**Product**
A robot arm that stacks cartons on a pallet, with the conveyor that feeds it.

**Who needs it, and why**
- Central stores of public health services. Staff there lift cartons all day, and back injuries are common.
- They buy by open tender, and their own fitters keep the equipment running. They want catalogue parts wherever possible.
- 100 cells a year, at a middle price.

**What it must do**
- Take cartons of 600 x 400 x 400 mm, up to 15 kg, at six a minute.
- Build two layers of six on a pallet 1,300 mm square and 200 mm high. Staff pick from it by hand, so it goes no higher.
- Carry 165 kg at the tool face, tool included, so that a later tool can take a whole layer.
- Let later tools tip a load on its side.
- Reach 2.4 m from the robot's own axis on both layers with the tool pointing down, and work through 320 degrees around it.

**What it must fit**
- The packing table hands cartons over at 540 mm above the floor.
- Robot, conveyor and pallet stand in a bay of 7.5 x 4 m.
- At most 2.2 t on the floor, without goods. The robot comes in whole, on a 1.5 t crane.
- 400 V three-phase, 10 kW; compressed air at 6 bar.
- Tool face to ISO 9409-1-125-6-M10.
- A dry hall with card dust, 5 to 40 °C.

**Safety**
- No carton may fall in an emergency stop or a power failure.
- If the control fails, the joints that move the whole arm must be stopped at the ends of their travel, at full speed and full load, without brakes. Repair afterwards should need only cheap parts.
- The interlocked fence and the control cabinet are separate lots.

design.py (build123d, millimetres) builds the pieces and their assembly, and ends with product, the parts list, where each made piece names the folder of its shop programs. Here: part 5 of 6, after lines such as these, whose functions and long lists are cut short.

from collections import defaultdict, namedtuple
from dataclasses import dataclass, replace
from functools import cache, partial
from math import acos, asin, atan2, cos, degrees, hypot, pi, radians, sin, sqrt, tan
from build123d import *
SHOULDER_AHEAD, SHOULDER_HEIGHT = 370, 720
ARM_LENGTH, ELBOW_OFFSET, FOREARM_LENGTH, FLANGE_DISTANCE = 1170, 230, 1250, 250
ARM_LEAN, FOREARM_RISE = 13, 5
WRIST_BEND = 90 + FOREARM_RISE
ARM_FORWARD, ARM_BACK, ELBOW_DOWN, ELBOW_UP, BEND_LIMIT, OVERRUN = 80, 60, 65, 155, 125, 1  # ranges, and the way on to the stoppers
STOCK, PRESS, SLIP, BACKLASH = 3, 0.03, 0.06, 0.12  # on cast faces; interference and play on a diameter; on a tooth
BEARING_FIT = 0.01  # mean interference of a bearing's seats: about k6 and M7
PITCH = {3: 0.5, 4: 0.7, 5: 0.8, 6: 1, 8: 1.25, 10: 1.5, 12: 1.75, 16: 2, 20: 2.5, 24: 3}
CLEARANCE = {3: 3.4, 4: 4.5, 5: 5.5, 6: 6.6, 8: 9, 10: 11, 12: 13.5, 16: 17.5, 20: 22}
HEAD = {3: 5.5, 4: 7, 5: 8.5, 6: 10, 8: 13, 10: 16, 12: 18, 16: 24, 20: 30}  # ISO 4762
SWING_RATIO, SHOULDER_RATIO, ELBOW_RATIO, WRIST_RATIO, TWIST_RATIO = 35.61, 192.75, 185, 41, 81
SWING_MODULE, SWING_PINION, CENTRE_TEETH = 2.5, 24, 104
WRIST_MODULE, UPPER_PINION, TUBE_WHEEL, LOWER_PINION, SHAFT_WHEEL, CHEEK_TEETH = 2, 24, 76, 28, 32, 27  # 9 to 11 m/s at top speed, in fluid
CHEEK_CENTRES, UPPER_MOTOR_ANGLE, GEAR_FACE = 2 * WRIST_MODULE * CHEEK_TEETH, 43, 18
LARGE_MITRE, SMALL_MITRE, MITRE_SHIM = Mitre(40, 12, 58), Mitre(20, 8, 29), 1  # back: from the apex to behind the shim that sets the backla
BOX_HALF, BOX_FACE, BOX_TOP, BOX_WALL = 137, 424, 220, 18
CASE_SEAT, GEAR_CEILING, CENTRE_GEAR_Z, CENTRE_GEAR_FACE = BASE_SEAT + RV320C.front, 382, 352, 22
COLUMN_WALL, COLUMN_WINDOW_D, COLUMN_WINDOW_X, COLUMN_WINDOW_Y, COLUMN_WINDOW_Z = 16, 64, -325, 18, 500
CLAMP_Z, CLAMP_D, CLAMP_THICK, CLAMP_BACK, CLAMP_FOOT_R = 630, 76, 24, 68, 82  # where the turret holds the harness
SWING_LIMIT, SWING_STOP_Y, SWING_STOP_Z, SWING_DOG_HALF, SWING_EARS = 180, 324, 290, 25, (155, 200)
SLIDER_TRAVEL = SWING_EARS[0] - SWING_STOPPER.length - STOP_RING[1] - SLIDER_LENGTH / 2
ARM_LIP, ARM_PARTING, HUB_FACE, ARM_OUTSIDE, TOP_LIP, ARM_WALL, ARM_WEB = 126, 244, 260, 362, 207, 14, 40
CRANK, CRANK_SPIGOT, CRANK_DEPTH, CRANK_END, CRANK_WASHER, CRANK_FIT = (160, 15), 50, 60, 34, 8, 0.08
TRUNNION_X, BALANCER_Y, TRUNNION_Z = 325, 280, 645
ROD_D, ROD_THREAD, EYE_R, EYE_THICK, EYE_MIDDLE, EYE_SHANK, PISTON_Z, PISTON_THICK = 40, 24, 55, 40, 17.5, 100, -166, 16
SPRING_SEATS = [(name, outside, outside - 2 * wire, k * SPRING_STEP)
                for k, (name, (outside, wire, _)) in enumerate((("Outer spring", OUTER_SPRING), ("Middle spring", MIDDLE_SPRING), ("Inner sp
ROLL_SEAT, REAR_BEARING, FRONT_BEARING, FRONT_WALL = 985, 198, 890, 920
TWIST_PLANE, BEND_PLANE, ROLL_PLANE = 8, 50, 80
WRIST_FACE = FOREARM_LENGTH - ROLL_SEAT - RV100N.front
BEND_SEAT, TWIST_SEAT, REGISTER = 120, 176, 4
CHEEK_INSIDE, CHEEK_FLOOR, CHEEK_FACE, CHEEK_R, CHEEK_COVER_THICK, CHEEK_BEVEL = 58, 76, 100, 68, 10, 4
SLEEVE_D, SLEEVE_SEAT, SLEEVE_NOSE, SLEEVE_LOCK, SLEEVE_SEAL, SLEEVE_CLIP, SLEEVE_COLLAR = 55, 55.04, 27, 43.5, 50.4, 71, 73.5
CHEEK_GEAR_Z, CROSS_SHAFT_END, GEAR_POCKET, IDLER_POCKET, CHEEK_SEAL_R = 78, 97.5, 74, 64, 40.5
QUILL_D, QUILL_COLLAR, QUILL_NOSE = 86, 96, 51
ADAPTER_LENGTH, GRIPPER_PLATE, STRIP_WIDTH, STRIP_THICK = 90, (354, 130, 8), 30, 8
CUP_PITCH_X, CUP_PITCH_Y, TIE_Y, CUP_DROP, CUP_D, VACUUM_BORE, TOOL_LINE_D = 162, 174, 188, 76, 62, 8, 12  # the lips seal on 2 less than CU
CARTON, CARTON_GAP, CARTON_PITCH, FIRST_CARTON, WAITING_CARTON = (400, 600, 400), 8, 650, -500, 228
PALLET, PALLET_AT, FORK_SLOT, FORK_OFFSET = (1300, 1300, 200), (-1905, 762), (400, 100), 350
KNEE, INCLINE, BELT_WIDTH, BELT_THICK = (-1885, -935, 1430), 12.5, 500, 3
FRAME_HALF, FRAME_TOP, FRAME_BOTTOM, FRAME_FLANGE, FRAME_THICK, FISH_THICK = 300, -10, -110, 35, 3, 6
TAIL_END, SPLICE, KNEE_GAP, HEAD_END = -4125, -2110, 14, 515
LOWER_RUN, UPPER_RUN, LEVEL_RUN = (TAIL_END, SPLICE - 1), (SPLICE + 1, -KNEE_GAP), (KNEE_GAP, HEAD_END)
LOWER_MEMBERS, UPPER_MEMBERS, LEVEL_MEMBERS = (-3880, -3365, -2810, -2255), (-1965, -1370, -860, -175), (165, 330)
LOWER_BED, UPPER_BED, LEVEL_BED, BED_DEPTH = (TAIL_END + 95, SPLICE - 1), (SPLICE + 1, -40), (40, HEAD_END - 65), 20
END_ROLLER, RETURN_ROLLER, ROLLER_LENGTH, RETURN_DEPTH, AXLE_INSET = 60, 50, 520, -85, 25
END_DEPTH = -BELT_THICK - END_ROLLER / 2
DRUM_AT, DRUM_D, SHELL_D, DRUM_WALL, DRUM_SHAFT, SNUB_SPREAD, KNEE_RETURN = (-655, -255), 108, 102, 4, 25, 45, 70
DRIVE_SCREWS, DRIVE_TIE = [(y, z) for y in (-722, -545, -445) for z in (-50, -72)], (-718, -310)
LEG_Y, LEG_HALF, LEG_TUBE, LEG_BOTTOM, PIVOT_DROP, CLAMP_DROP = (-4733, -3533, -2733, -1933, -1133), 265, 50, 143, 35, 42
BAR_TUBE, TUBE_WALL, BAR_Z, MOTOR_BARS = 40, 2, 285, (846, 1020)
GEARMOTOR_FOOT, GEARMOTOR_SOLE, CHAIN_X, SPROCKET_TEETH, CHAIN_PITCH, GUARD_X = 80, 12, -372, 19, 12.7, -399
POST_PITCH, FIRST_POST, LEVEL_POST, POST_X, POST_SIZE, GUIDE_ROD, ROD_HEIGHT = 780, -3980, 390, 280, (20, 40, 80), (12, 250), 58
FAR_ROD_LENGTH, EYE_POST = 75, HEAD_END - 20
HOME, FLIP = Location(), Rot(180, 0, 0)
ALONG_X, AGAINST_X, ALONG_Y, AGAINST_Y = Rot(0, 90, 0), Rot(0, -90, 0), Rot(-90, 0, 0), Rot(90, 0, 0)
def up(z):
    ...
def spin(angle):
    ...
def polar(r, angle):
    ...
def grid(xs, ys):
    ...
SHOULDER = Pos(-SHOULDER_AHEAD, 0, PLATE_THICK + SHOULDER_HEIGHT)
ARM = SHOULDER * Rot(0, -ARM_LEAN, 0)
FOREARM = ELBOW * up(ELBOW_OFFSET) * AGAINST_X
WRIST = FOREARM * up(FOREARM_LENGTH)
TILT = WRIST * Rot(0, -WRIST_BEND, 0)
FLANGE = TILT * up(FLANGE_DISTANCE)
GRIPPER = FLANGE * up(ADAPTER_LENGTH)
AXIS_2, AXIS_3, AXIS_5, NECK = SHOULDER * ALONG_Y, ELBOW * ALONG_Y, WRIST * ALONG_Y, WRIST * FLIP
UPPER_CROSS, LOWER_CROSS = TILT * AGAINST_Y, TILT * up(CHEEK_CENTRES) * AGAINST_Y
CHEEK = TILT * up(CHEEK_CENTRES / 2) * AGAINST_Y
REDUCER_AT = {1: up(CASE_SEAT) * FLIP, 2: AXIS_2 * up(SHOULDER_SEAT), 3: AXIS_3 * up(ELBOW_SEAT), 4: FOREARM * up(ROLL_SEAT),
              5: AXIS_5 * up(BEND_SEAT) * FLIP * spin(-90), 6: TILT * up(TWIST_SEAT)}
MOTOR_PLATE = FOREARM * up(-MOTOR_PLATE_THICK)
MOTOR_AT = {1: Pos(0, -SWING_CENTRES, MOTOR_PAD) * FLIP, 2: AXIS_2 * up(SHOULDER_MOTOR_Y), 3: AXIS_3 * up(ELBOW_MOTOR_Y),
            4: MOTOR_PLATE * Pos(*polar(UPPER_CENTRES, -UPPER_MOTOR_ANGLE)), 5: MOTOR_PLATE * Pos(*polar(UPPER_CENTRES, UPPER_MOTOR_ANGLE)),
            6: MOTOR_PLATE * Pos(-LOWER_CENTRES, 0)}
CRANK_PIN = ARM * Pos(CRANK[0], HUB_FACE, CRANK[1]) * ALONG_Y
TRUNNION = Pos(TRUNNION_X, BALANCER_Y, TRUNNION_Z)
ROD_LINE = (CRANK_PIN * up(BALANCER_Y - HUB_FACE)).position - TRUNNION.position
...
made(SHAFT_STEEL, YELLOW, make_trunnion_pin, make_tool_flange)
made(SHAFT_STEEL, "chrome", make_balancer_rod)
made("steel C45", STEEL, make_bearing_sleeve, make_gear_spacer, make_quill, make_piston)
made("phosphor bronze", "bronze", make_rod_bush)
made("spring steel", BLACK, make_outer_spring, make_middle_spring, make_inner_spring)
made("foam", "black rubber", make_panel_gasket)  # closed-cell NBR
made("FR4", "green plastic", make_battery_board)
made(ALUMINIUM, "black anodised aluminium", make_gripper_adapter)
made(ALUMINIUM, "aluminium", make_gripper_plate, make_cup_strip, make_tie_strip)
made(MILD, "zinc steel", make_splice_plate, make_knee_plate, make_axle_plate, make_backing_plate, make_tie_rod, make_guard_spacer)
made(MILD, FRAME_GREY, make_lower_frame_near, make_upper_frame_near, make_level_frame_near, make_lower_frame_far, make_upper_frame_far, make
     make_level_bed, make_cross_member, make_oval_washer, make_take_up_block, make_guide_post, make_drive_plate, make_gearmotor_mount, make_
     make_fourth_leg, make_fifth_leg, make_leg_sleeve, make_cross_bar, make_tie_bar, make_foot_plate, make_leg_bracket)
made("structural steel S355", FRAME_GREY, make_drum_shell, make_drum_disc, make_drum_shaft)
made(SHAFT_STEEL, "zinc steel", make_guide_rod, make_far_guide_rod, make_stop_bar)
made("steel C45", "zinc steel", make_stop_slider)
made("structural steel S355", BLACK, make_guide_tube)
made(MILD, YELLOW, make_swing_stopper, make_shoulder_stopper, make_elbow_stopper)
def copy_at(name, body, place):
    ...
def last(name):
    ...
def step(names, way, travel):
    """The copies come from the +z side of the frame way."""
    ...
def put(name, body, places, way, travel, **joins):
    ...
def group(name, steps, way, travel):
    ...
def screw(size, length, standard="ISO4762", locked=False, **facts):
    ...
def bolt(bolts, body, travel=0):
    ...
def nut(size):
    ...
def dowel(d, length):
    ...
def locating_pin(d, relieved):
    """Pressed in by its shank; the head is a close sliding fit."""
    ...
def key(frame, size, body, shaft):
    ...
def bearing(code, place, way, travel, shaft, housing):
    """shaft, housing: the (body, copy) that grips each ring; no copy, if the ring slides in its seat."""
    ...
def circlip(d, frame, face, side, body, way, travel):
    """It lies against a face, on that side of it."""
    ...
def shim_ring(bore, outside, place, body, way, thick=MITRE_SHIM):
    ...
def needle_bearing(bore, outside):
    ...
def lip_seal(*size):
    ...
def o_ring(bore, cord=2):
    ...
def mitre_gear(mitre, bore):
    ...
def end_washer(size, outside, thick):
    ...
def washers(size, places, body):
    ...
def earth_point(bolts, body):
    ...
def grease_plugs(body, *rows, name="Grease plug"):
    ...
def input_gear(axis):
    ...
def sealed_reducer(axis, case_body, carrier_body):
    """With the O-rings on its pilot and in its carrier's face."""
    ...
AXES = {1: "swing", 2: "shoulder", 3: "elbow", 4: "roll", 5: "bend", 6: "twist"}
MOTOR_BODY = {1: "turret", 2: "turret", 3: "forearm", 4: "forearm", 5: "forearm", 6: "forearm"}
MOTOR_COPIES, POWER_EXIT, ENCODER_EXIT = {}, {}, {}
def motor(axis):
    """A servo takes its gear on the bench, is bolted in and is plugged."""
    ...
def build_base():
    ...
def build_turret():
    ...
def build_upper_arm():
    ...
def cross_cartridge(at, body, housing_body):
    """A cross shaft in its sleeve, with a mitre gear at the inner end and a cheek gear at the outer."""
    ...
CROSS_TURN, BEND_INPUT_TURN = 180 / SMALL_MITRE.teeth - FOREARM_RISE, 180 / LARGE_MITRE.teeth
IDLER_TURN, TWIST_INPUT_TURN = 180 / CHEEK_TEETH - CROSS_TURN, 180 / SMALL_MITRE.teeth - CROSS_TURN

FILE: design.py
def build_twist_shaft():
    bush = put("Steady bush", "bend tube", FOREARM * up(STEADY_AT), HOME, 10)
    for groove, way in zip(STEADY_GROOVES, (NECK, FOREARM)):
        bush += put(o_ring(18, STEADY_CORD), "bend tube", FOREARM * up(STEADY_AT + (groove.low + groove.high) / 2), way, 10)
    steps = put("Twist shaft", "twist shaft", FOREARM, HOME, 10) + group("steady bush", bush, FOREARM, 640)
    for clip, way in zip(TWIST_CLIPS[1:], (NECK, FOREARM)):
        steps += circlip(15, FOREARM, *clip, "twist shaft", way, 640)
    return group("twist shaft", steps, FOREARM, 1250)


def sealed_needles(seal, rear, front, body):
    """Into each end of a tube go a lip seal, open toward the grease, and a needle bearing. A sleeve covers the shaft's keyseat and grooves while the lips pass."""
    steps, tube = [], body.capitalize() + "-1"
    for mouth in (FOREARM * up(rear) * FLIP, FOREARM * up(front)):
        steps += put(lip_seal(*seal), body, mouth * up(-NEEDLE_SEAT), mouth, 65, press=tube) + put(needle_bearing(*seal[:2]), body, mouth * up(-NEEDLE_WIDTH), mouth, 60, press=tube)
    return steps


def build_wrist_shafts():
    steps = put("Bend tube", "bend tube", FOREARM, HOME, 10) + circlip(30, FOREARM, *BEND_CLIPS[2], "bend tube", FOREARM, 70)
    for z in (LARGE_MITRE.back + 13, LARGE_MITRE.back):
        steps += bearing("6006", NECK * up(z), FOREARM, 60, ("bend tube", "Bend tube-1"), ("wrist", "Quill-1"))
    steps += shim_ring(30, 37, NECK * up(LARGE_MITRE.back), "bend tube", FOREARM) + key(FOREARM, BEND_TUBE.keys[1], "bend tube", "Bend tube-1")
    steps += put("Quill", "wrist", NECK, NECK, 1180) + shim_ring(45, QUILL_SEAT, NECK * up(LARGE_MITRE.back), "wrist", FOREARM) + circlip(QUILL_SEAT, NECK, *QUILL_CLIP, "wrist", FOREARM, 35)
    steps += put(mitre_gear(LARGE_MITRE, 30), "bend tube", NECK, FOREARM, 35, press="Bend tube-1") + build_twist_shaft()
    steps += sealed_needles(SHAFT_SEAL, BEND_TUBE_END, BEND_TUBE_NOSE, "bend tube")
    steps += put(thrust_washer(), "twist shaft with bend", NECK * up(SMALL_MITRE.back), FOREARM, 25) + shim_ring(15, 26, NECK * up(SMALL_MITRE.back), "twist shaft", FOREARM)
    return steps + key(FOREARM, TWIST_SHAFT.keys[1], "twist shaft", "Twist shaft-1") + put(mitre_gear(SMALL_MITRE, TWIST_SEAT_D), "twist shaft", NECK, FOREARM, 20, press="Twist shaft-1")


def thrust_washer():
    return bought("Thrust washer", "bronze thrust washer 15x28x2", ring, 15.1, 28, THRUST_WASHER - 0.05, material="bronze", finish="bronze")


def build_wrist():
    steps = put("Wrist body", "wrist", WRIST, HOME, 10) + grease_plugs("wrist", *MITRE_PORTS) + group("wrist shafts", build_wrist_shafts(), NECK, 200)
    steps += group("roll reducer", sealed_reducer(4, "forearm", "wrist"), NECK, 1060) + bolt(CARRIER_BOLTS[4], "wrist")
    return steps


def build_hand():
    """The tilt housing goes over the wrist body; the bend reducer then comes in from one side and the twist train from the other."""
    twist_at, bend_at = REDUCER_AT[6] * spin(TWIST_INPUT_TURN), REDUCER_AT[5] * spin(BEND_INPUT_TURN)
    pinion = put(input_gear(6), "twist input", twist_at, HOME, 10)
    for z in (12, 0):
        pinion += bearing("6005", TILT * up(CHEEK_CENTRES + SMALL_MITRE.back + z), TILT * FLIP, 50, ("twist input", "RV42N input gear-1"), ("hand", "Tilt housing-1"))
    pinion += shim_ring(15, 30, TILT * up(CHEEK_CENTRES + SMALL_MITRE.back), "twist input", TILT * FLIP) + key(twist_at, TWIST_INPUT_KEY, "twist input", "RV42N input gear-1")
    pinion += put(mitre_gear(SMALL_MITRE, 15), "twist input", twist_at * up(CHEEK_CENTRES - TWIST_SEAT), TILT * FLIP, 20, press="RV42N input gear-1")
    hand = put("Tilt housing", "hand", TILT, HOME, 10) + grease_plugs("hand", *TWIST_PORTS, *CHEEK_PORTS, TWIST_INLET) + group("twist input", pinion, TILT, 70)
    hand += put("Idler pin", "hand", CHEEK, CHEEK, 50, press="Tilt housing-1") + put(lip_seal(*CHEEK_SEAL), "hand", UPPER_CROSS * up(CHEEK_INSIDE), CHEEK, 50, press="Tilt housing-1")
    hand += put(o_ring(CHEEK_SEAT - 1), "hand", UPPER_CROSS * up(CHEEK_RING_Z), CHEEK, 40)
    hand += put("Bearing retainer", "hand", RETAINER_BOLTS.at, TILT, 30) + bolt(RETAINER_BOLTS, "hand", 30)
    hand += group("twist reducer", sealed_reducer(6, "hand", "tool"), TILT, 30) + bolt(CASE_BOLTS[6], "hand")
    hand += put("Tool flange", "tool", output_face(6), TILT, 15) + bolt(CARRIER_BOLTS[6], "tool") + grease_plugs("tool", TWIST_OUTLET)
    unit, seats = sealed_reducer(5, "hand", "wrist"), (("bend input", "RV100N input shaft-1"), ("wrist", "RV100N carrier-2"))
    unit += bearing("6005", output_face(5) * up(-24), REDUCER_AT[5], 30, *seats) + bearing("6005", output_face(5) * up(-12), REDUCER_AT[5], 20, *seats)
    unit += put("Bearing retainer", "wrist", BEND_RETAINER_BOLTS.at, REDUCER_AT[5], 10) + bolt(BEND_RETAINER_BOLTS, "wrist")
    unit += put(input_gear(5), "bend input", bend_at, AXIS_5, 110) + shim_ring(25, 31, AXIS_5 * up(LARGE_MITRE.back), "bend input", REDUCER_AT[5]) + key(bend_at, BEND_INPUT_KEY, "bend input", "RV100N input shaft-1")
    unit += put(mitre_gear(LARGE_MITRE, 25), "bend input", bend_at * up(BEND_SEAT) * FLIP, REDUCER_AT[5], 35, press="RV100N input shaft-1")
    steps = group("hand", hand, TILT, 200) + group("bend reducer", unit, AXIS_5, 80) + bolt(CARRIER_BOLTS[5], "wrist")
    steps += put("Bend cover", "hand", BEND_COVER_AT, AXIS_5, 20) + bolt(CASE_BOLTS[5], "hand") + grease_plugs("hand", GREASE_PORTS[5])
    for name, at, hole, body in zip(("upper", "lower"), (UPPER_CROSS, LOWER_CROSS), SLEEVE_LOCKS, ("wrist", "hand")):
        steps += group(f"{name} cartridge", cross_cartridge(at * spin(CROSS_TURN), f"{name} cross shaft", body), CHEEK, 95)
        steps += put(screw(6, 8, "ISO4027", True, material="steel", finish=BLACK, threads=stud(6, PITCH[6], -5.5, 0)), body, hole.at * up(7 - hole.depth), hole.at, 40)
    idler_at = CHEEK * up(CHEEK_GEAR_Z) * spin(IDLER_TURN)
    wheel = put("Cheek idler", "cheek idler", idler_at, HOME, 10) + put(needle_bearing(15, 21), "cheek idler", idler_at * up((CHEEK_IDLER.high - NEEDLE_WIDTH) / 2), CHEEK, 25, press="Cheek idler-1")
    steps += put(thrust_washer(), "hand", CHEEK * up(CHEEK_FLOOR), CHEEK, 30) + group("cheek idler", wheel, CHEEK, 30) + put(thrust_washer(), "hand", CHEEK * up(CROSS_SHAFT_END + 0.1), CHEEK, 10)
    seal = bought("Cheek O-ring", "O-ring NBR 148 x 2, laid in an oblong groove", make_cheek_seal, material="rubber NBR", finish="black rubber")
    cover = put("Cheek cover", "hand", CHEEK_BOLTS.at, HOME, 10) + put(seal, "hand", CHEEK_BOLTS.at * up(0.78), AXIS_5, 10)
    return steps + group("cheek cover", cover, CHEEK, 10) + bolt(CHEEK_BOLTS, "hand")


TERMINAL_BOX = (90, 50, 65)


def build_forearm():
    seats = ("roll tube", "Roll tube-1"), ("forearm", "Forearm-1")
    shaft = put("Roll tube", "roll tube", FOREARM, HOME, 10) + sealed_needles(TUBE_SEAL, ROLL_TUBE_END, FRONT_NEEDLE + NEEDLE_WIDTH, "roll tube")
    tube = put("Forearm", "forearm", FOREARM, HOME, 10) + grease_plugs("forearm", *ROLL_PORTS) + put(o_ring(FRONT_SEAT - 1), "forearm", FOREARM * up(FRONT_BEARING + TUBE_BEARING_WIDTH / 2), FOREARM, 100)
    tube += group("roll tube", shaft, FOREARM, 920) + bearing("6009", FOREARM * up(REAR_BEARING), NECK, 150, *seats)
    tube += bearing("6009", FOREARM * up(FRONT_BEARING), FOREARM, 100, seats[0], ("forearm", last(o_ring(FRONT_SEAT - 1))))
    tube += circlip(FRONT_SEAT, FOREARM, REAR_BEARING, -1, "forearm", NECK, 140) + circlip(45, FOREARM, *ROLL_CLIPS[2], "roll tube", NECK, 140) + circlip(45, FOREARM, *ROLL_CLIPS[3], "roll tube", FOREARM, 90)
    tube += put(lip_seal(45, 75, 8), "forearm", FOREARM * up(REAR_BEARING - 5) * FLIP, NECK, 130, press="Forearm-1")
    tube += put(lip_seal(45, 75, 8), "forearm", FOREARM * up(FRONT_BEARING + 20), FOREARM, 90, press="Forearm-1")
    tube += key(FOREARM, ROLL_TUBE.keys[1], "roll tube", "Roll tube-1") + put(input_gear(4), "roll tube", REDUCER_AT[4], FOREARM, 60, press="Roll tube-1")
    tube += put(locating_pin(8, True), "forearm", FOREARM_DOWEL.places, NECK, 20, press="Forearm-1")
    steps = group("forearm", tube, FOREARM, 120) + bolt(ROOT_BOLTS, "forearm") + group("wrist", build_wrist(), FOREARM, 1000)
    for side, spots in zip(SIDES, (CASE_BOLTS[4].spots[:8], CASE_BOLTS[4].spots[8:])):
        screws = bolt(replace(CASE_BOLTS[4], spots=spots), "forearm")[0]["put"]
        steps.append({"put": screws, "path": [[40 * v for v in heading(FOREARM)], [0, 200 * side, 0]]})
    for name, body, shaft, z, (behind, ahead, *_) in (("Roll wheel", "roll tube", ROLL_TUBE, ROLL_PLANE, ROLL_CLIPS), ("Bend wheel", "bend tube", BEND_TUBE, BEND_PLANE, BEND_CLIPS)):
        d = shaft.outside[0][0]
        steps += circlip(d, FOREARM, *ahead, body, NECK, 140) + key(FOREARM, shaft.keys[0], body, body.capitalize() + "-1")
        steps += put(name, body, FOREARM * up(z), NECK, 130) + circlip(d, FOREARM, *behind, body, NECK, 100)
    steps += put(thrust_washer(), "twist shaft", FOREARM * up(BEND_TUBE_END - THRUST_WASHER), NECK, 50) + shim_ring(15, 26, FOREARM * up(BEND_TUBE_END - THRUST_WASHER), "twist shaft", NECK)
    steps += key(FOREARM, TWIST_SHAFT.keys[0], "twist shaft", "Twist shaft-1")
    steps += put("Twist wheel", "twist shaft", FOREARM * up(TWIST_PLANE), NECK, 50) + circlip(15, FOREARM, TWIST_PLANE, -1, "twist shaft", NECK, 20)
    for relieved, spot in enumerate(MOTOR_PLATE_DOWELS):
        steps += put(locating_pin(8, relieved), "forearm", FOREARM * Pos(*spot) * FLIP * spin(90), NECK, 20, press="Elbow housing-1")
    # Motor plate and forearm root close the spur gears' grease room on a film of flange sealant, which is not drawn
    steps += put("Motor plate", "forearm", MOTOR_PLATE, NECK, 20) + bolt(MOTOR_PLATE_BOLTS, "forearm") + grease_plugs("forearm", SPUR_PORTS) + motor(6) + motor(5) + motor(4)
    steps += put("Side bracket", "forearm", SIDE_PAD, SIDE_PAD, 20) + bolt(SIDE_BRACKET_BOLTS, "forearm")
    junction = bought("Junction box", "junction box IP65 160 x 120 x 60, crimped through from three keyed plugs (600 V 46 A, signal, air) to ten glands, with a screen between power and encoders",
                      make_junction_box, material="aluminium", finish=YELLOW, grams=1400)
    steps += put(junction, "forearm", JUNCTION_BOLTS.at, JUNCTION_BOLTS.at, 20) + bolt(JUNCTION_BOLTS, "forearm") + earth_point(ELBOW_EARTH, "forearm")
    for bolts in PAD_BOLTS:
        steps += put(bought("Hose saddle", f"hose saddle {TOOL_LINE_D} mm", make_hose_saddle, material="aluminium", finish=YELLOW), "forearm", bolts.at, bolts.at, 20) + bolt(bolts, "forearm")
    return steps


def build_balancer():
    lock_nut = bought("Lock nut M24", "thin nut ISO 4035 M24", make_nut, ROD_THREAD, 36, 12, material="steel", finish=YELLOW, threads=threads(Holes(up(12), CENTRE, ROD_THREAD, 12, "tap")))
    rod = put("Balancer rod", "balancer rod", BALANCER, HOME, 10) + put("Piston", "balancer rod", BALANCER * up(PISTON_Z), BALANCER * FLIP, 60)
    rod += put(lock_nut, "balancer rod", BALANCER * up(PISTON_Z - PISTON_THICK - 12), BALANCER * FLIP, 20)
    can = put("Balancer can", "balancer can", BALANCER, HOME, 10)
    for boss in CAN_BOSSES:
        can += bearing("BS2-2205", boss * up(-TRUNNION_WIDTH), boss, 30, ("turret", None), ("balancer can", "Balancer can-1"))
    can += group("piston and rod", rod, BALANCER, 560)
    for spring, _, _, z in SPRING_SEATS:  # they go in at free length, and a press pushes the cap home against their 14 kN; drawn as fitted
        can += put(spring, "balancer can", BALANCER * up(PISTON_Z + z), BALANCER, 700)
    cap = put("Balancer cap", "balancer can", CAP_BOLTS.at, HOME, 10) + put("Guide tube", "balancer can", CAP_BOLTS.at, BALANCER * FLIP, 70, press="Balancer cap-1")
    cap += circlip(GUIDE_SEAT, CAP_BOLTS.at, CAP_HUB[1], 1, "balancer can", BALANCER, 15) + put("Rod bush", "balancer can", CAP_BOLTS.at, BALANCER, 70, press="Guide tube-1")
    bush = bought("Guide bush", "oil-filled sintered bronze bush ISO 2795 {}x{}x{}".format(*GUIDE_BUSH), ring, ROD_D + 2 * SLIP, GUIDE_BUSH[1] + 2 * PRESS, GUIDE_BUSH[2], 0.7, material="bronze", finish="bronze")
    cap += put(bush, "balancer can", CAP_BOLTS.at * up(GUIDE_REAR), BALANCER * FLIP, 60, press="Guide tube-1")
    nipple = bought("Grease nipple", "grease nipple DIN 71412 A M6", make_grease_nipple, material="steel", finish="zinc steel", threads=stud(6, PITCH[6], -5.5, 0))
    cap += put(nipple, "balancer can", CAP_BOLTS.at * NIPPLE_HOLE.at, AXIS_2, 15) + put(lip_seal(*ROD_WIPER), "balancer can", CAP_BOLTS.at * up(BUSH_FACE - ROD_WIPER[2]), BALANCER, 15, press="Rod bush-1")
    can += group("balancer cap", cap, BALANCER, 480) + bolt(CAP_BOLTS, "balancer can")
    can += put("Can cover", "balancer can", CAN_COVER_BOLTS.at, CAN_COVER_BOLTS.at, 10) + bolt(CAN_COVER_BOLTS, "balancer can")
    can += put(lock_nut, "balancer rod", BALANCER * up(ROD_LINE.length - EYE_SHANK - 12), BALANCER, 60) + put("Rod eye", "balancer rod", EYE, BALANCER, 45)
    # A jack screwed on in place of the can cover brings the eye to the crank pin, and unloads it for service; the order leaves that out
    steps = group("balancer", can, BALANCER * ALONG_X, 400)
    steps += put("Crank pin", "upper arm", CRANK_PIN, AXIS_2, 100, press="Upper arm-1")
    steps += bearing("BS2-2208", EYE * up(EYE_LIP), AXIS_2, 40, ("upper arm", "Crank pin-1"), ("balancer rod", "Rod eye-1"))
    steps += circlip(EYE_SEAT, EYE, *EYE_CLIP, "balancer rod", AXIS_2, 15) + put(end_washer(12, 50, CRANK_WASHER), "upper arm", CRANK_PIN * up(CRANK_END), AXIS_2, 15) + bolt(CRANK_BOLT, "upper arm")
    for name, ear, boss, bolts in zip(("near", "far"), EARS, CAN_BOSSES, EAR_BOLTS):
        pin = put("Trunnion pin", "turret", ear, HOME, 10) + shim_ring(TRUNNION_D, 32, boss * up(TRUNNION_PLAY + TRUNNION_SHIM), "turret", ear * FLIP, TRUNNION_SHIM)
        steps += group(f"{name} trunnion", pin, ear, 75) + bolt(bolts, "turret")
    return steps


def union(place, body, grip):
    fitting = bought("Bulkhead union", "push-in bulkhead union M16 for 10 mm hose", make_bulkhead_union, material="brass", finish="nickel", threads=stud(16, PITCH[16], -20, 0))
    return put(fitting, body, place, place, 25) + put(bought("Thin nut M16", "ISO4035 M16", make_nut, 16, HEAD[16], 8), body, place * up(-grip - 8), place * FLIP, 20)


def build_connector_box():
    panel = put("Connector panel", "ground", PANEL_AT, HOME, 10)
    panel += put(bought("Standoff M3x12", "STANDOFF M3x12", ring, 3, 4.2, BOARD_STANDOFF), "ground", [place * up(-PANEL_THICK) for place in STANDOFF_HOLES.places], PANEL_AT, 15, press="Connector panel-1")
    panel += put("Battery board", "ground", BOARD_AT, BOARD_AT, 15) + bolt(BOARD_BOLTS, "ground")
    for size, bolts in zip(CONNECTORS, CONNECTOR_BOLTS):
        housing = bought(size.name, f"keyed bulkhead connector {size.sold_as}", make_bulkhead_connector, size, bolts, material="aluminium", finish="grey paint", grams=size.grams)
        panel += put(housing, "ground", bolts.at, PANEL_AT, 20) + bolt(bolts, "ground")
    battery = bought("Battery box", "encoder battery box with screw lid and a fused 3.6 V primary cell", make_flanged_box, (60, 44, 32), BATTERY_BOLTS, material="PA6", finish="black plastic", grams=90)
    panel += put(battery, "ground", BATTERY_BOLTS.at, PANEL_AT, 10) + bolt(BATTERY_BOLTS, "ground") + union(PANEL_FACE * Pos(*AIR_SPOT), "ground", PANEL_THICK)
    for bolts in PANEL_EARTHS:
        panel += earth_point(bolts, "ground")
    steps = put("Panel gasket", "ground", BOX_MOUTH, BOX_MOUTH, 10) + washers(6, PANEL_BOLTS.tapped.places, "ground")
    return steps + group("connector panel", panel, PANEL_AT, 40) + bolt(PANEL_BOLTS, "ground")

CUP_PLACES = [STRIPS * Pos(*spot, STRIP_THICK) for spot in CUP_SPOTS]


def carton():
    return bought("Carton", "filled carton 600 x 400 x 400", bar, CARTON, material="card", finish="#f2f3f7 paint", grams=15000, prop=True)


def build_gripper():
    steps = put(dowel(10, 20), "tool", FLANGE * Pos(*TOOL_DOWEL[0], -10), TILT, 15, press="Tool flange-1") + put("Gripper adapter", "tool", FLANGE, TILT, 20) + bolt(TOOL_BOLTS, "tool")
    frame = put("Gripper plate", "tool", GRIPPER, HOME, 10) + put("Cup strip", "tool", [STRIPS * Pos(x, 0) for x in STRIP_X], TILT, 10) + bolt(STRIP_BOLTS, "tool")
    frame += put("Tie strip", "tool", [STRIPS * Pos(0, side * TIE_Y, -STRIP_THICK) for side in SIDES], HOME, 10) + bolt(TIE_BOLTS, "tool")
    sold_as = f"bellows suction cup {CUP_D} mm NBR on a sprung stem M14x1, stroke 10, with a check valve that shuts above 58 l/min"
    stem_nut = bought("Thin nut M14x1", "ISO4035 M14x1", make_nut, 14, 21, 7, finish=BLACK)
    for count, place in enumerate(CUP_PLACES, 1):
        stem = bought("Cup stem", sold_as, make_cup_stem, material="brass", finish=BLACK, grams=90, threads=stud(14, 1, -26, 22))
        cup = bought("Suction cup", sold_as, make_suction_cup, material="rubber NBR", finish="black rubber", grams=30)
        unit = [step([copy_at(stem, "tool", place), copy_at(cup, "tool", place * up(CUP_DROP))], TILT, 10), *put(stem_nut, "tool", place, HOME, 60)]
        frame += group(f"cup {count}", unit, TILT, 60) + put(stem_nut, "tool", place * up(-STRIP_THICK - 7), HOME, 45)
    for side, stem in ((1, "Cup stem-4"), (-1, "Cup stem-7")):  # the last port of each chain of cups
        at = STRIPS * Pos(-side * CUP_PITCH_X, side * (CUP_Y[-1] + 22), STRIP_THICK + CUP_PORT) * Rot(-90 * side, 0, 0)
        frame += put(bought("Blanking plug", "push-in blanking plug", make_blanking_plug, material="PA6", finish="black plastic"), "tool", at, at, 15, press=stem)
    ejector = bought("Vacuum ejector", "nine-cartridge multi-stage vacuum ejector, 330 l/min at -0.5 bar and -0.7 bar at most, with filter, vacuum switch and normally open 24 V 2 W valve",
                     make_flanged_box, EJECTOR_SIZE, EJECTOR_BOLTS, material="aluminium", finish="aluminium", grams=1100)
    frame += put(ejector, "tool", EJECTOR_BOLTS.at, TILT, 20) + bolt(EJECTOR_BOLTS, "tool")
    return steps + group("suction frame", frame, TILT, 30) + bolt(GRIPPER_BOLTS, "tool")


def flat_at(frame, side, x, spot, thick=FISH_THICK):
    """The place of a flat piece that stands along the conveyor with its inner face at x."""
    return frame * Pos(side * x - (side < 0) * thick, *spot) * SIDE_VIEW


def outward(frame, side, x):
    return frame * spin(90 - 90 * side) * Pos(x, 0, 0) * SIDE_VIEW


def web_screws(frame, side, spots, size, length, x=FRAME_HALF):
    return bolt(Bolting(outward(frame, side, x), [(side * y, z) for y, z in spots], size, length, 0, standard="ISO7380", locked=True), "ground")


def screw_pairs(frame, side, spots):
    """Each two screws share an oval washer."""
    pairs = [(Vector(a), Vector(b)) for a, b in zip(spots[::2], spots[1::2])]
    places = [flat_at(frame, side, FRAME_HALF, tuple((a + b) / 2)[:2], OVAL_WASHER[2]) * spin(90 * (a.X == b.X)) for a, b in pairs]
    return put("Oval washer", "ground", places, outward(frame, side, 0), 10) + web_screws(frame, side, spots, 6, 12, FRAME_HALF + OVAL_WASHER[2])


def leg_pivot(k):
    return Pos(KNEE[0], LEG_Y[k], PIVOT_Z[k])


def build_legs():
    steps, foot = [], bought("Levelling foot", "levelling foot 80 mm, stem M16x180", make_foot, material="stainless steel", finish="stainless steel", grams=600, threads=stud(16, PITCH[16], 34, 205))
    for k, name in enumerate(("First leg", "Second leg", "Third leg", "Fourth leg", "Fifth leg")):
        at = Pos(KNEE[0], LEG_Y[k])
        bars = [Pos(0, 0, BAR_Z)] + [Pos(0, (BAR_TUBE - LEG_TUBE) / 2, z) for z in MOTOR_BARS if k == 4]
        frame = put(name, "ground", at * Pos(-LEG_HALF, 0, LEG_BOTTOM), HOME, 10)
        frame += put("Cross bar", "ground", [at * place * ALONG_X * up(-CROSS_BAR_LENGTH / 2) for place in bars], ALONG_X, 20, weld=[f"{name}-1", f"{name}-2"])
        frame += put(name, "ground", at * Pos(LEG_HALF, 0, LEG_BOTTOM), ALONG_X, 20)
        if k == 4:
            frame += put("Gearmotor mount", "ground", MOUNT_AT, AGAINST_Y, 20, weld=["Cross bar-6", "Cross bar-7"])
        for count, side in enumerate((-1, 1), 1):
            frame += put("Foot plate", "ground", at * Pos(side * LEG_HALF, 0, LEG_BOTTOM - FOOT_PLATE_THICK), FLIP, 20, weld=f"{name}-{count}")
            sleeves = [outward(leg_pivot(k) * up(z), side, LEG_HALF - LEG_TUBE / 2) for z in (0, -CLAMP_DROP)]
            frame += put("Leg sleeve", "ground", sleeves, sleeves[0], 60, weld=f"{name}-{count}")
        for side in SIDES:
            place = at * Pos(side * LEG_HALF, 0)
            frame += group(f"foot {k + 1}{'ab'[side > 0]}", put(foot, "ground", place, HOME, 10) + put(nut(16), "ground", place * up(LEG_BOTTOM - FOOT_PLATE_THICK - 14.8), HOME, 100), FLIP, 90)
        steps += group(f"leg frame {k + 1}", frame, HOME, 20)
    return steps + put("Tie bar", "ground", Pos(KNEE[0], LEG_Y[3] + BAR_TUBE / 2, BAR_Z) * ALONG_Y, HOME, 60, weld=["Cross bar-4", "Cross bar-5"])


POSTS = {side: [(SLOPE, FIRST_POST + k * POST_PITCH) for k in range(6)] + [(LEVEL, LEVEL_POST)] + [(LEVEL, EYE_POST)] * (side < 0) for side in SIDES}
SECTIONS = [("Upper", SLOPE, UPPER_RUN, UPPER_BED, UPPER_MEMBERS, (2, 3, 4), ("lower return roller", "upper snub roller", "lower snub roller"), SLOPE),
            ("Lower", SLOPE, LOWER_RUN, LOWER_BED, LOWER_MEMBERS, (0, 1), (), SLOPE * AGAINST_Y),
            ("Level", LEVEL, LEVEL_RUN, LEVEL_BED, LEVEL_MEMBERS, (), ("upper return roller",), SLOPE * ALONG_Y)]
IDLERS = {"tail roller": (SLOPE, TAIL_AXLE, END_ROLLER), "knee roller": (LEVEL, KNEE_AXLE, END_ROLLER), "head roller": (LEVEL, HEAD_AXLE, END_ROLLER),
          "lower return roller": (SLOPE, SPLICE_AXLE, RETURN_ROLLER), "upper return roller": (LEVEL, KNEE_RETURN_AXLE, RETURN_ROLLER),
          "upper snub roller": (SLOPE, SNUB_AXLES[0], RETURN_ROLLER), "lower snub roller": (SLOPE, SNUB_AXLES[1], RETURN_ROLLER)}


def idler(name, way, travel):
    frame, spot, d = IDLERS[name]
    at, sold_as = frame * Pos(0, *spot) * AGAINST_X, f"{'crowned' if d == END_ROLLER else 'plain'} conveyor roller {d} x {ROLLER_LENGTH} on ball bearings, axle 17 tapped M8"
    axle = bought(f"Roller {d} axle", sold_as, make_roller_axle, material="steel", finish="zinc steel", grams=1050, threads=threads(*AXLE_THREADS))
    shell = bought(f"Roller {d} shell", sold_as, make_roller_shell, d, material="steel", finish="zinc steel", grams=34 * d)
    return [step([copy_at(axle, "ground", at), copy_at(shell, name, at)], frame * way, travel)]


def axle_screws(name, side):
    frame, spot, _ = IDLERS[name]
    return web_screws(frame, side, [spot], 8, *((30, DRIVE_FACE) if "snub" in name else (20, WEB_INSIDE if name == "knee roller" else FRAME_HALF)))


def build_side_frame(name, frame, run, legs, side):
    """A channel with what is welded to it and the plates that it carries."""
    channel, inward = f"{name} frame {'near' if side > 0 else 'far'}", outward(HOME, -side, 0)
    steps = put(channel, "ground", frame * Pos(side * FRAME_HALF, run[0]), HOME, 10)
    steps += put("Guide post", "ground", [frame * Pos(side * POST_X, y, FRAME_TOP) for at, y in POSTS[side] if at is frame and run[0] < y < run[1]], frame, 20, weld=channel + "-1")
    if legs:
        steps += put("Leg bracket", "ground", [flat_at(leg_pivot(k) * Rot(INCLINE, 0, 0), side, LEG_HALF + LEG_TUBE / 2, (0, 0), 4) for k in legs], frame * FLIP, 20, weld=channel + "-1")
    if name == "Lower":
        steps += put("Axle plate", "ground", flat_at(frame, side, AXLE_HALF, TAIL_AXLE), inward, 40) + web_screws(frame, side, [TAIL_CLAMP], 6, 10)
        block = frame * Pos(side * (WEB_INSIDE - TAKE_UP_BLOCK[0] / 2), TAIL_AXLE[0] + 58, END_DEPTH) * ALONG_Y * spin(90 - 90 * side)
        steps += put("Take up block", "ground", block, inward, 40, weld=channel + "-1")
        jack = copy_at(screw(8, 100, "ISO4017"), "ground", frame * Pos(side * TAKE_UP_X, TAIL_AXLE[0] + 108.5, END_DEPTH) * ALONG_Y)
        steps.append({"put": [jack], "path": [[85 * v for v in heading(block)], [50 * v for v in heading(inward)]]})
    elif name == "Upper":
        steps += put("Splice plate", "ground", flat_at(frame, side, AXLE_HALF, (SPLICE, 0)), inward, 40) + screw_pairs(frame, side, SPLICE_SPOTS[2:])
        steps += put("Backing plate", "ground", flat_at(frame, side, AXLE_HALF, DRUM_AT), inward, 40)
        steps += put("Drive plate", "ground", flat_at(frame, side, FRAME_HALF, DRUM_AT), inward * FLIP, 20) + web_screws(frame, side, DRIVE_SCREWS, 6, 16, DRIVE_FACE)
    else:
        steps += put("Knee plate", "ground", flat_at(frame, side, AXLE_HALF, (0, 0)), inward, 40) + web_screws(frame, side, KNEE_LEVEL_SPOTS, 8, 10)
        steps += put("Axle plate", "ground", flat_at(frame, side, AXLE_HALF, HEAD_AXLE), inward, 40) + web_screws(frame, side, [HEAD_CLAMP], 6, 10)
    return group(channel.lower(), steps, inward * FLIP, 120)


def build_drum():
    steps = put("Drum shaft", "drum", DRUM, HOME, 10)
    for end in (DRUM, DRUM * FLIP):
        steps += put("Drum disc", "drum", end * up(ROLLER_LENGTH / 2 - FISH_THICK - 5), end, 150, weld=["Drum shaft-1", "Drum shell-1"])
    lagging = bought("Drum lagging", "rubber lagging 3 mm, cold-bonded", make_drum_lagging, material="rubber NR", finish="black rubber")
    steps += put("Drum shell", "drum", DRUM * up(-ROLLER_LENGTH / 2), DRUM, 700) + put(lagging, "drum", DRUM * up(-ROLLER_LENGTH / 2), DRUM, 700, glue="Drum shell-1")
    return group("drum", steps, DRUM, 700)


def build_conveyor_frame():
    """Each section is closed round its return rollers, then set on its legs or pushed onto the section before."""
    steps = []
    for name, frame, run, bed, members, legs, rollers, way in SECTIONS:
        tray = put(f"{name} bed", "ground", frame * Pos(0, bed[0], -BELT_THICK), HOME, 10)
        tray += put("Cross member", "ground", [frame * Pos(0, y, MEMBER_TOP) for y in members], frame * FLIP, 20, weld=f"{name} bed-1")
        section = group(f"{name.lower()} bed", tray, HOME, 10)
        for side in SIDES:
            section += build_side_frame(name, frame, run, legs, side) + screw_pairs(frame, side, member_spots(members))
            for roller in rollers:
                section += (idler(roller, AGAINST_X, 620) if side > 0 else []) + axle_screws(roller, side)
            if name == "Upper" and side > 0:
                section += build_drum()
        steps += group(f"{name.lower()} section", section, way, 150)
        for k, side in grid(legs, SIDES):
            steps += web_screws(leg_pivot(k), side, [(0, 0), (0, -CLAMP_DROP)], 10, 65, LEG_HALF + LEG_TUBE / 2 + 4)
            nuts = [copy_at(nut(10), "ground", outward(leg_pivot(k) * up(z), side, LEG_HALF - LEG_TUBE / 2) * FLIP) for z in (0, -CLAMP_DROP)]
            steps.append({"put": nuts, "path": [[-20 * side, 0, 0], [0, 150, 0], [0, 0, -100], [200 * side, 0, 0]]})
    for side in SIDES:
        steps += screw_pairs(SLOPE, side, SPLICE_SPOTS[:2]) + web_screws(SLOPE, side, KNEE_SLOPE_SPOTS, 8, 10)
        for frame, y in POSTS[side]:
            steps += put("Guide rod" if side > 0 else "Far guide rod", "ground", outward(frame * Pos(0, y, FRAME_TOP + ROD_HEIGHT), side, BELT_WIDTH / 2), outward(HOME, side, 0), 50)
            steps += bolt(Bolting(frame * Pos(side * POST_X, y, FRAME_TOP + ROD_HEIGHT + GUIDE_ROD[0] / 2), CENTRE, 6, 20, 20), "ground")
    return steps


def grub(frame, hole, body, length):
    """A set screw whose tip bears on the 25 mm shaft."""
    at = frame * hole.at
    return put(screw(6, length, "ISO4026", locked=True), body, at * up(DRUM_SHAFT / 2 + length - hypot(*tuple(hole.at.position)[:2])), at, 20)


PHOTO_EYE = outward(LEVEL * Pos(0, EYE_POST, FRAME_TOP + ROD_HEIGHT), 1, -BELT_WIDTH / 2)


def build_conveyor_drive():
    steps = put("Tie rod", "ground", SLOPE * Pos(0, *DRIVE_TIE) * ALONG_X, SLOPE * FLIP, 40)
    for name, way in (("tail roller", AGAINST_Y), ("knee roller", HOME), ("head roller", ALONG_Y)):
        steps += idler(name, way, 70) + axle_screws(name, 1) + axle_screws(name, -1)
    for side in SIDES:
        out, sold_as = outward(SLOPE * Pos(0, *DRUM_AT), side, DRIVE_FACE), "flange bearing unit UCF205"
        steps += web_screws(SLOPE, side, [DRIVE_TIE], 8, 20, DRIVE_FACE)
        steps.append(step([copy_at(bought("Flange bearing housing", sold_as, make_unit_housing, material="cast iron", finish="#26262a paint", grams=600), "ground", out),
                           copy_at(bought("Flange bearing insert", sold_as, make_unit_insert, material="steel", finish=STEEL, grams=200, threads=threads(INSERT_GRUB)), "drum", out)], out, 90))
        nuts = [copy_at(nut(10), "ground", out * Pos(*spot, -FISH_THICK) * FLIP) for spot in UNIT_SPOTS]
        steps += bolt(Bolting(out, UNIT_SPOTS, 10, 30, 14, locked=True), "ground") + [{"put": nuts, "path": [[-18 * side, 0, 0], [-200 * v for v in heading(SLOPE)], [200 * side, 0, 0]]}]
        steps += grub(out, INSERT_GRUB, "drum", 6)
    shim = bought("Shim", "laminated shim 9x24x4", ring, CLEARANCE[8], 24, SHIM_THICK, material="steel", finish=STEEL)
    steps += put(shim, "ground", GEARMOTOR_BOLTS.tapped.places, MOUNT_AT, 10)
    sold_as = "helical gear motor 400 V 0.55 kW, 62 rpm, 85 N m, with brake"
    steps.append(step([copy_at(bought("Gearmotor", sold_as, make_gearmotor, material="cast iron", finish="#8a1418 paint", grams=14000, threads=threads(*GEARMOTOR_THREAD)), "ground", GEARMOTOR),
                       copy_at(bought("Gearmotor shaft", sold_as, make_gearmotor_shaft, material="steel", finish=STEEL, grams=1500), "gearmotor shaft", GEARMOTOR)], DRUM, 400))
    steps += bolt(GEARMOTOR_BOLTS, "ground") + key(DRUM, DRUM_KEY, "drum", "Drum shaft-1")
    sprocket = bought("Sprocket", "sprocket 08B-1, 19 teeth, keyed bore 25", make_sprocket, material="steel", finish=STEEL, threads=threads(SPROCKET_GRUB))
    for body, at in (("drum", DRUM * up(-CHAIN_X)), ("gearmotor shaft", GEARMOTOR * up(-CHAIN_X - DRIVE_FACE))):
        steps += put(sprocket, body, at, at, 50) + grub(at, SPROCKET_GRUB, body, 12)
    chain = bought("Chain", "roller chain 08B-1, 64 links", make_chain, material="steel", finish=BLACK, grams=570)
    belt = bought("Belt", "high-grip PVC conveyor belt 500 x 3, spliced in place", make_belt, material="rubber", finish="#6cd06e rubber", grams=15000)
    steps += [{"put": [copy_at(chain, "ground", CHAIN_PLANE * up(-CHAIN_X))], "in_place": "wound"}, {"put": [copy_at(belt, "ground", LEVEL)], "in_place": "threaded"}]
    steps += put("Guard spacer", "ground", GUARD_BOLTS.tapped.places, DRUM, 100) + put("Chain guard", "ground", CHAIN_PLANE * Pos(CHAIN_LINE.length / 2, 0, -GUARD_X), DRUM, 60) + bolt(GUARD_BOLTS, "ground")
    box = bought("Terminal box", "terminal box IP65 with a keyed socket for the cabinet's cable", make_flanged_box, TERMINAL_BOX, TERMINAL_BOLTS, material="aluminium", finish="grey paint", grams=300)
    steps += put(box, "ground", TERMINAL_BOLTS.at, TERMINAL_BOLTS.at, 60) + bolt(TERMINAL_BOLTS, "ground", 70) + earth_point(FRAME_EARTH, "ground")
    sensor = bought("Photo eye", "diffuse photoelectric sensor 24 V with rod clamp", make_photo_eye, material="ABS", finish="black plastic", grams=40)
    return steps + put(sensor, "ground", PHOTO_EYE, PHOTO_EYE, 20, clamp=last("Far guide rod"))


def load_cell():
    pallet = bought("Pallet", "four-way plastic pallet 1300 x 1300", make_pallet, material="HDPE", finish="#5656c8 plastic", grams=28000, prop=True)
    layer = grid([k * (CARTON[0] + CARTON_GAP) for k in (-1, 0, 1)], [k * (CARTON[1] + CARTON_GAP) for k in (-0.5, 0.5)])
    steps = put(pallet, "ground", Pos(*PALLET_AT), ALONG_Y, 20) + put(carton(), "ground", [Pos(*PALLET_AT) * Pos(*spot, PALLET[2]) for spot in layer], HOME, 20, rests="Pallet-1")
    steps += put(carton(), "ground", [SLOPE * Pos(0, FIRST_CARTON - k * CARTON_PITCH) for k in range(6)] + [LEVEL * Pos(0, WAITING_CARTON)], HOME, 20, rests="Belt-1")
    return steps + put(carton(), "tool", STRIPS * up(STRIP_THICK + CUP_DROP), TILT, 20)


ORDER = [entry for stage in (build_base, build_turret, build_upper_arm, build_forearm, build_hand, build_balancer, build_connector_box, build_gripper,
                             build_legs, build_conveyor_frame, build_conveyor_drive, load_cell) for entry in stage()]


def copies(name):
    piece = SHAPES[name]()
    return [place * piece for place in PLACES[name]]


# ================================================================ Joints and gearing
def hinge(name, on, moves, at, **facts):
    return {"name": name, "type": "hinge", "on": on, "moves": moves, "at": point(at), "axis": heading(at), **facts}


ANCHOR_DISTANCE = hypot(TRUNNION_X + SHOULDER_AHEAD, SHOULDER.position.Z - TRUNNION_Z)
ROD_RETURN, ROD_STROKE = ROD_LINE.length + hypot(*CRANK) - ANCHOR_DISTANCE, 193
# The wrist is a differential: roll also turns motors 5 and 6, and bend the twist shaft and motor 6. Each such share is a hinge of its own, at the shaft's bearing.
ROTOR_CHAINS = {axis: [MOTOR_BODY[axis], *[f"{name} rotor with {AXES[before]}" for before in range(4, axis)], f"{name} rotor"] for axis, name in AXES.items()}
JOINTS = [hinge("swing", "ground", "turret", up(CASE_SEAT), range=[-SWING_LIMIT, SWING_LIMIT]),
          {"name": "swing stop", "type": "slide", "on": "ground", "moves": "swing stop", "at": point(SWING_STOP), "axis": heading(SWING_STOP), "range": [-SLIDER_TRAVEL, SLIDER_TRAVEL]},
          hinge("shoulder", "turret", "upper arm", REDUCER_AT[2], range=[ARM_LEAN - ARM_FORWARD, ARM_LEAN + ARM_BACK]),
          hinge("elbow", "upper arm", "forearm", REDUCER_AT[3], range=[-ELBOW_DOWN, ELBOW_UP]),
          hinge("roll", "forearm", "wrist", REDUCER_AT[4], range=[-360, 360]),
          hinge("bend", "wrist", "hand", AXIS_5, range=[WRIST_BEND - BEND_LIMIT, WRIST_BEND + BEND_LIMIT]),
          hinge("twist", "hand", "tool", REDUCER_AT[6], range=[-360, 360]),
          *[hinge(body, on, body, MOTOR_AT[axis] * (FLIP if axis == 1 else HOME)) for axis, chain in ROTOR_CHAINS.items() for on, body in zip(chain, chain[1:])],
          *[hinge(body, on, body, at) for body, on, at in (("centre gear", "turret", up(GEAR_CEILING)), ("roll tube", "forearm", FOREARM * up(REAR_BEARING)), ("bend tube", "wrist", WRIST),
                                                            ("twist shaft with bend", "wrist", WRIST), ("twist shaft", "twist shaft with bend", WRIST), ("bend input", "hand", AXIS_5), ("upper cross shaft", "hand", UPPER_CROSS),
                                                            ("cheek idler", "hand", CHEEK), ("lower cross shaft", "hand", LOWER_CROSS), ("twist input", "hand", REDUCER_AT[6]))],
          # The balancer only follows the shoulder, whose stoppers also end its travel.
          hinge("balancer swing", "turret", "balancer can", TRUNNION * ALONG_Y, range=[-19, 8]),
          {"name": "balancer stroke", "type": "slide", "on": "balancer can", "moves": "balancer rod", "at": point(CAP_BOLTS.at), "axis": heading(BALANCER), "range": [-ROD_RETURN, ROD_STROKE - ROD_RETURN]},
          hinge("conveyor", "ground", "gearmotor shaft", GEARMOTOR), hinge("drum", "ground", "drum", DRUM),
          *[hinge(name, "ground", name, frame * Pos(0, *spot) * AGAINST_X) for name, (frame, spot, _) in IDLERS.items()]]


def couple(follows, drive, ratio, follower, driver, **facts):
    return {"follows": follows, "drive": drive, "ratio": ratio, "between": [follower, driver], **facts}

SMALL_MITRE_COPY, TWIST_SHAFT_MITRE = "Mitre gear z20 bore 15-{}".format, last(mitre_gear(SMALL_MITRE, TWIST_SEAT_D))
COUPLES = [couple("centre gear", "swing", -SWING_RATIO, "RV320C input gear-1", "RV320C crankshaft-1", unit=True),
           couple("swing rotor", "centre gear", -CENTRE_TEETH / SWING_PINION, "Swing pinion-1", "Centre gear-1"),
           couple("shoulder rotor", "shoulder", SHOULDER_RATIO, "RV500N input gear-1", "RV500N carrier-1", unit=True),
           couple("elbow rotor", "elbow", -ELBOW_RATIO, "RV380N input gear-1", "RV380N carrier-1", unit=True),
           couple("roll tube", "roll", WRIST_RATIO, "RV100N hollow input gear-1", "RV100N crankshaft-1", unit=True),
           couple("roll rotor", "roll tube", -TUBE_WHEEL / UPPER_PINION, "Roll pinion-1", "Roll wheel-1"),
           couple("bend input", "bend", -WRIST_RATIO, "RV100N input shaft-1", "RV100N crankshaft-4", unit=True),
           couple("bend tube", "bend input", 1 - 1 / WRIST_RATIO, "Mitre gear z40 bore 30-1", "Mitre gear z40 bore 25-1"),
           couple("bend rotor", "bend tube", -TUBE_WHEEL / UPPER_PINION, "Bend pinion-1", "Bend wheel-1"),
           couple("bend rotor with roll", "roll", -TUBE_WHEEL / UPPER_PINION, "Bend pinion-1", "Bend wheel-1"),
           couple("twist input", "twist", TWIST_RATIO, "RV42N input gear-1", "RV42N crankshaft-1", unit=True),
           couple("lower cross shaft", "twist input", -1, SMALL_MITRE_COPY(3), SMALL_MITRE_COPY(1)),
           couple("cheek idler", "lower cross shaft", -1, "Cheek idler-1", "Cheek gear-2"),
           couple("upper cross shaft", "cheek idler", -1, "Cheek gear-1", "Cheek idler-1"),
           couple("twist shaft with bend", "bend", -1, TWIST_SHAFT_MITRE, SMALL_MITRE_COPY(2)),
           couple("twist shaft", "upper cross shaft", 1, TWIST_SHAFT_MITRE, SMALL_MITRE_COPY(2)),
           couple("twist rotor", "twist shaft", -SHAFT_WHEEL / LOWER_PINION, "Twist pinion-1", "Twist wheel-1"),
           couple("twist rotor with roll", "roll", -SHAFT_WHEEL / LOWER_PINION, "Twist pinion-1", "Twist wheel-1"),
           couple("twist rotor with bend", "twist shaft with bend", -SHAFT_WHEEL / LOWER_PINION, "Twist pinion-1", "Twist wheel-1"),
           {"follows": "drum", "drive": "conveyor", "between": ["Sprocket-1", "Sprocket-2"], "belt": "Chain-1"},
           *[{"follows": name, "drive": "drum", "between": [BODIES[name][0], "Drum lagging-1"], "belt": "Belt-1", "crossed": d == RETURN_ROLLER} for name, (_, _, d) in IDLERS.items()]]

# Rated and peak torque at the joint in N m (the reducer's limits, which motor and ratio exceed), and degrees a second
# Weight and payload ask 8950 N m of the shoulder at full reach, and the balancer (119 N/mm, 14 to 37 kN) gives 5700 of them.
# Reaching over backwards it gives 2850 and leaves about 5500: over rated, under peak, for short moves only.
RATINGS = {1: (3136, 7840, 110), 2: (4900, 12250, 95), 3: (3724, 9310, 105), 4: (1000, 2500, 160), 5: (1000, 2500, 160), 6: (412, 1029, 240)}
DRIVES = [{"joint": AXES[axis], "by": MOTOR_COPIES[axis][:2], "rated": rated, "peak": peak, "speed": speed, "brake": True, **{5: {"with": "roll"}, 6: {"with": "bend"}}.get(axis, {})}
          for axis, (rated, peak, speed) in RATINGS.items()]
DRIVES.append({"joint": "conveyor", "by": ["Gearmotor-1", "Gearmotor shaft-1"], "rated": 80, "peak": 160, "speed": 372, "brake": True})


def close_fits(cuts, position, share=0.5):
    """Pilots are H7; a seat that is drawn with its interference or play is held about that size. share: how far up a seat it is gauged."""
    seats = [cut for cut in cuts if isinstance(cut, Seat) and cut.kind == "fit"]
    return {"general": "ISO 2768-mK", "features": [{"at": point(seat.at * up(share * seat.height)), "d": seat.d, "size": "JS7" if seat.d != round(seat.d, 1) else "H7", "position": position, "ra": 1.6} for seat in seats]}


def journals(*seats):
    return {"general": "ISO 2768-mK", "features": [{"at": [0, 0, z], "d": d, "size": "js6", "ra": 0.8} for d, z in seats]}


TOLERANCES = {"Base": close_fits(BASE_CUTS, 0.15), "Turret": close_fits(TURRET_CUTS, 0.12), "Upper arm": close_fits(UPPER_ARM_CUTS, 0.16), "Elbow housing": close_fits(ELBOW_HOUSING_CUTS, 0.08),
              "Motor plate": close_fits(MOTOR_PLATE_CUTS, 0.05), "Forearm": close_fits(FOREARM_CUTS, 0.12), "Wrist body": close_fits(WRIST_BODY_CUTS, 0.05),
              "Tilt housing": close_fits(TILT_HOUSING_CUTS, 0.05, 0.25), "Rod eye": close_fits(ROD_EYE_CUTS, 0.2), "Balancer can": close_fits(BALANCER_CAN_CUTS, 0.2), "Balancer cap": close_fits(BALANCER_CAP_CUTS, 0.2),
              "Trunnion pin": journals((TRUNNION_JOURNAL, -58)), "Bearing sleeve": journals((SLEEVE_D + BEARING_FIT, 68), (42 - BEARING_FIT, 65)), "Idler pin": journals((IDLER_SHANK + PRESS, 67)),
              "Tool flange": {"general": "ISO 2768-mK", "features": [{"at": [0, 0, FLANGE_THICK - 4], "d": d, "size": size, "ra": 1.6} for d, size in ((TOOL_FLANGE_D, "h8"), (TOOL_PILOT, "H7"))]},
              "Crank pin": journals((CRANK_SPIGOT + CRANK_FIT, -25), (40 + BEARING_FIT, 20)), "Quill": journals((QUILL_SEAT - BEARING_FIT, LARGE_MITRE.back + 13), (QUILL_D - SLIP, WRIST_FACE - 25)),
              "Guide tube": journals((GUIDE_SEAT + 2 * PRESS, 15), (ROD_BUSH_D, 15), (GUIDE_BUSH[1], GUIDE_REAR + 25)), "Cross shaft": journals((15, 22), (20 + BEARING_FIT, 35), (20 + BEARING_FIT, 65))}


# ================================================================ Cables
def stations(body, frame, *rows):
    """Points (x, y, z) of a cable in a frame, each followed by the way it runs there."""
    return [[body, point(frame * Pos(row[:3])), [round(v, 4) for v in ((frame * Pos(row[3:])).position - frame.position).normalized()]] for row in rows]


def into(body, plug):
    return stations(body, plug, (0, 0, 0, 0, 0, -1))


def cable(d, *runs, finish="#f5b92e plastic"):
    return {"d": d, "finish": finish, "through": [station for run in runs for station in run]}


def riser(line, x, z):
    """From the panel through the base, where it lies loose in a bend, and up the cable tube to the clamp.

    It is torsion cable for 360 degrees a metre, and takes the half turn of axis 1 over more than half a metre.
    """
    _, tube_x, tube_y = RISERS[line]
    level, bend = (52, 66) if tube_y < 0 else (96 if line == "air" else 76, 42)
    return (stations("ground", HOME, (x, INSERT_Y - 6 * (line == "air"), z, 0, -1, 0), (tube_x, tube_y + bend, level, 0, -1, 0), (tube_x, tube_y, level + bend, 0, 0, 1))
            + stations("turret", HOME, *[(tube_x, tube_y, CLAMP_Z + dz, 0, 0, 1) for dz in (-4, 12)]))


def trunk(line, x, z):
    """Up to the junction box. It crosses shoulder and elbow on their axes, so that it only bends there."""
    (d, k), (_, tube_x, tube_y) = HARNESS[line], RISERS[line]
    y, lane = ARM_OUTSIDE + GROMMET_AT.position.Z, COLUMN_WINDOW_Y + k
    return cable(d, riser(line, x, z), stations("turret", up(CLAMP_Z), (tube_x / 2 - 64, (tube_y + lane) / 2, 78, -1, 0, 0), (-128, lane, 12, 0, 0, -1), (-128, lane, -62, 0, 0, -1)),
                 stations("turret", up(COLUMN_WINDOW_Z), *[(x, lane, 0, -1, 0, 0) for x in (-196, -220)], *[(COLUMN_WINDOW_X + k, side, 0, 0, 1, 0) for side in (85, 240)]),
                 stations("turret", SHOULDER, (0, y + 1.2 * k, -70, 0, 0, 1)),
                 stations("upper arm", ARM, (8 - k / 2, y + 1.2 * k, 110, 0.15, 0, 1)), *[stations("upper arm", bolts.at * GROMMET_AT, (k, 0, 25, 0, 0, -1), (k, 0, -20, 0, 0, -1)) for bolts in DRESS_BOLTS],
                 stations("upper arm", ARM, (-k, y, ARM_LENGTH - 100, 0, 0, 1)), stations("forearm", FOREARM, (-130, y - 10, 100 + 1.5 * k, 0.75, -0.2, 0.65)),
                 stations("forearm", JUNCTION_AT * Pos(*TRUNK_PLUGS[line], JUNCTION_BOX[2] + TRUNK_PLUG_LENGTH), (0, 0, 15, 0, 0, -1), (0, 0, 0, 0, 0, -1)))


def lead(d, axis, kind, *rows):
    """From its gland in the junction box back along the gearbox to a motor."""
    ends = zip(LEAD_LANES[axis], (JUNCTION_BOX[1] / 2 + GLAND_LENGTH, 185))
    return cable(d, stations("forearm", JUNCTION_AT, *[(x, y, LEAD_LEVELS[kind], 0, 1, 0) for x, y in ends]), stations("forearm", FOREARM, *rows),
                 into("forearm", (POWER_EXIT if kind == "power" else ENCODER_EXIT)[axis]))


def coil(body, frame, d, pitch, turns):
    """Winds about the frame's z axis, from its x axis on."""
    return stations(body, frame, *[(*polar(d / 2, angle), pitch * angle / 360, *polar(pi * d, angle + 90), pitch) for angle in range(0, 360 * turns + 1, 60)])


def earth_lead(body, frame, *rows):
    return cable(4, stations(body, frame, *rows), finish="green plastic")


def vacuum_tube(*rows):
    return cable(VACUUM_BORE + 2, stations("tool", STRIPS * up(STRIP_THICK + CUP_PORT), *[(x, y, 0, dx, dy, 0) for x, y, dx, dy in rows]), finish="white plastic")


def vacuum_tubes():
    """The ejector feeds two chains of five cups; the last port of each chain is plugged."""
    end, bend = CUP_Y[-1] + 22, 34
    tubes = [vacuum_tube((x, y + 22, 0, 1), (x, y + CUP_PITCH_Y - 22, 0, 1)) for x, y in grid(STRIP_X[::2], CUP_Y[:3])]
    for side in SIDES:
        tubes += [vacuum_tube((-92, side * EJECTOR_SIZE[1] / 2, 0, side), (0, side * (end - 44), 0, side)),
                  vacuum_tube((0, side * end, 0, side), (side * bend, side * (end + bend), side, 0), (side * (CUP_PITCH_X - bend), side * (end + bend), side, 0), (side * CUP_PITCH_X, side * end, 0, -side))]
    return tubes


# Supply rails, all from the cabinet, which is left out with its drives, a fuse for each rail, contactors and two-channel stop circuit (a stop is of category 1: the drives brake along the path, then torque is removed and the brakes drop; the belt halts and vacuum stays on):
#   400 V servo outputs: 16 A rated and 42 A peak to motors 1 to 3, by the power connector's 70 A poles; 7 A and 20 A to motors 4 to 6, by its 40 A poles; each power lead has an earth core
#   24 V 6 A brake rail: one switched pair in each motor's power lead, by the 10 A poles
#   5 V 1 A encoder rail, with data, motor thermistors and the battery board's 3.6 V 0.3 mA, by the signal connector
#   24 V 1 A tool rail and 6 bar air, by the signal connector and the union, then the tool line to the ejector's valves and vacuum switch
#   400 V 1.5 A for the gearmotor and its brake, by the conveyor's terminal box
# Motors 1 and 2 have their own power and encoder leads; motors 3 to 6 have theirs from the junction box, which the three trunks feed.
INSERT_Y = BOX_FACE + GASKET_GAP + PANEL_THICK - 14
POWER_Z, SIGNAL_Z, AIR_Z = (BOX_MOUTH.position.Z - y for _, y in (*[connector.spot for connector in CONNECTORS], AIR_SPOT))
TOOL_COIL_AT, TOOL_COIL = FOREARM * Pos(-125, 115, 865) * spin(90), (80, TOOL_LINE_D + 2, 8)  # mean diameter, pitch, turns
CABLES = [trunk("power", -52, POWER_Z), trunk("signal", -52, SIGNAL_Z), trunk("air", AIR_SPOT[0], AIR_Z),
          cable(14, riser("motor 1", -78, POWER_Z), stations("turret", HOME, (-62, -42, 692, -1, -0.55, 0), (-110, -70, 640, 0, -0.1, -1), (-126, -170, 480, 0, -1, -0.4), (-120, -270, 470, 0.2, -1, 0), (-62, -340, 490, 1, -0.2, 0.3)),
                into("turret", POWER_EXIT[1])),
          cable(7, riser("encoder 1", -78, SIGNAL_Z), stations("turret", HOME, (-50, -50, 722, -0.5, -1, 0.3), (-70, -150, 716, 0, -1, 0)), into("turret", ENCODER_EXIT[1])),
          cable(14, riser("motor 2", -26, POWER_Z), stations("turret", HOME, (-70, -35, 770, -1, -0.3, 0.6), (-235, -70, 852, -1, 0, 0.4), (-308, -64, 874, -1, 0, 0.2)), into("turret", POWER_EXIT[2])),
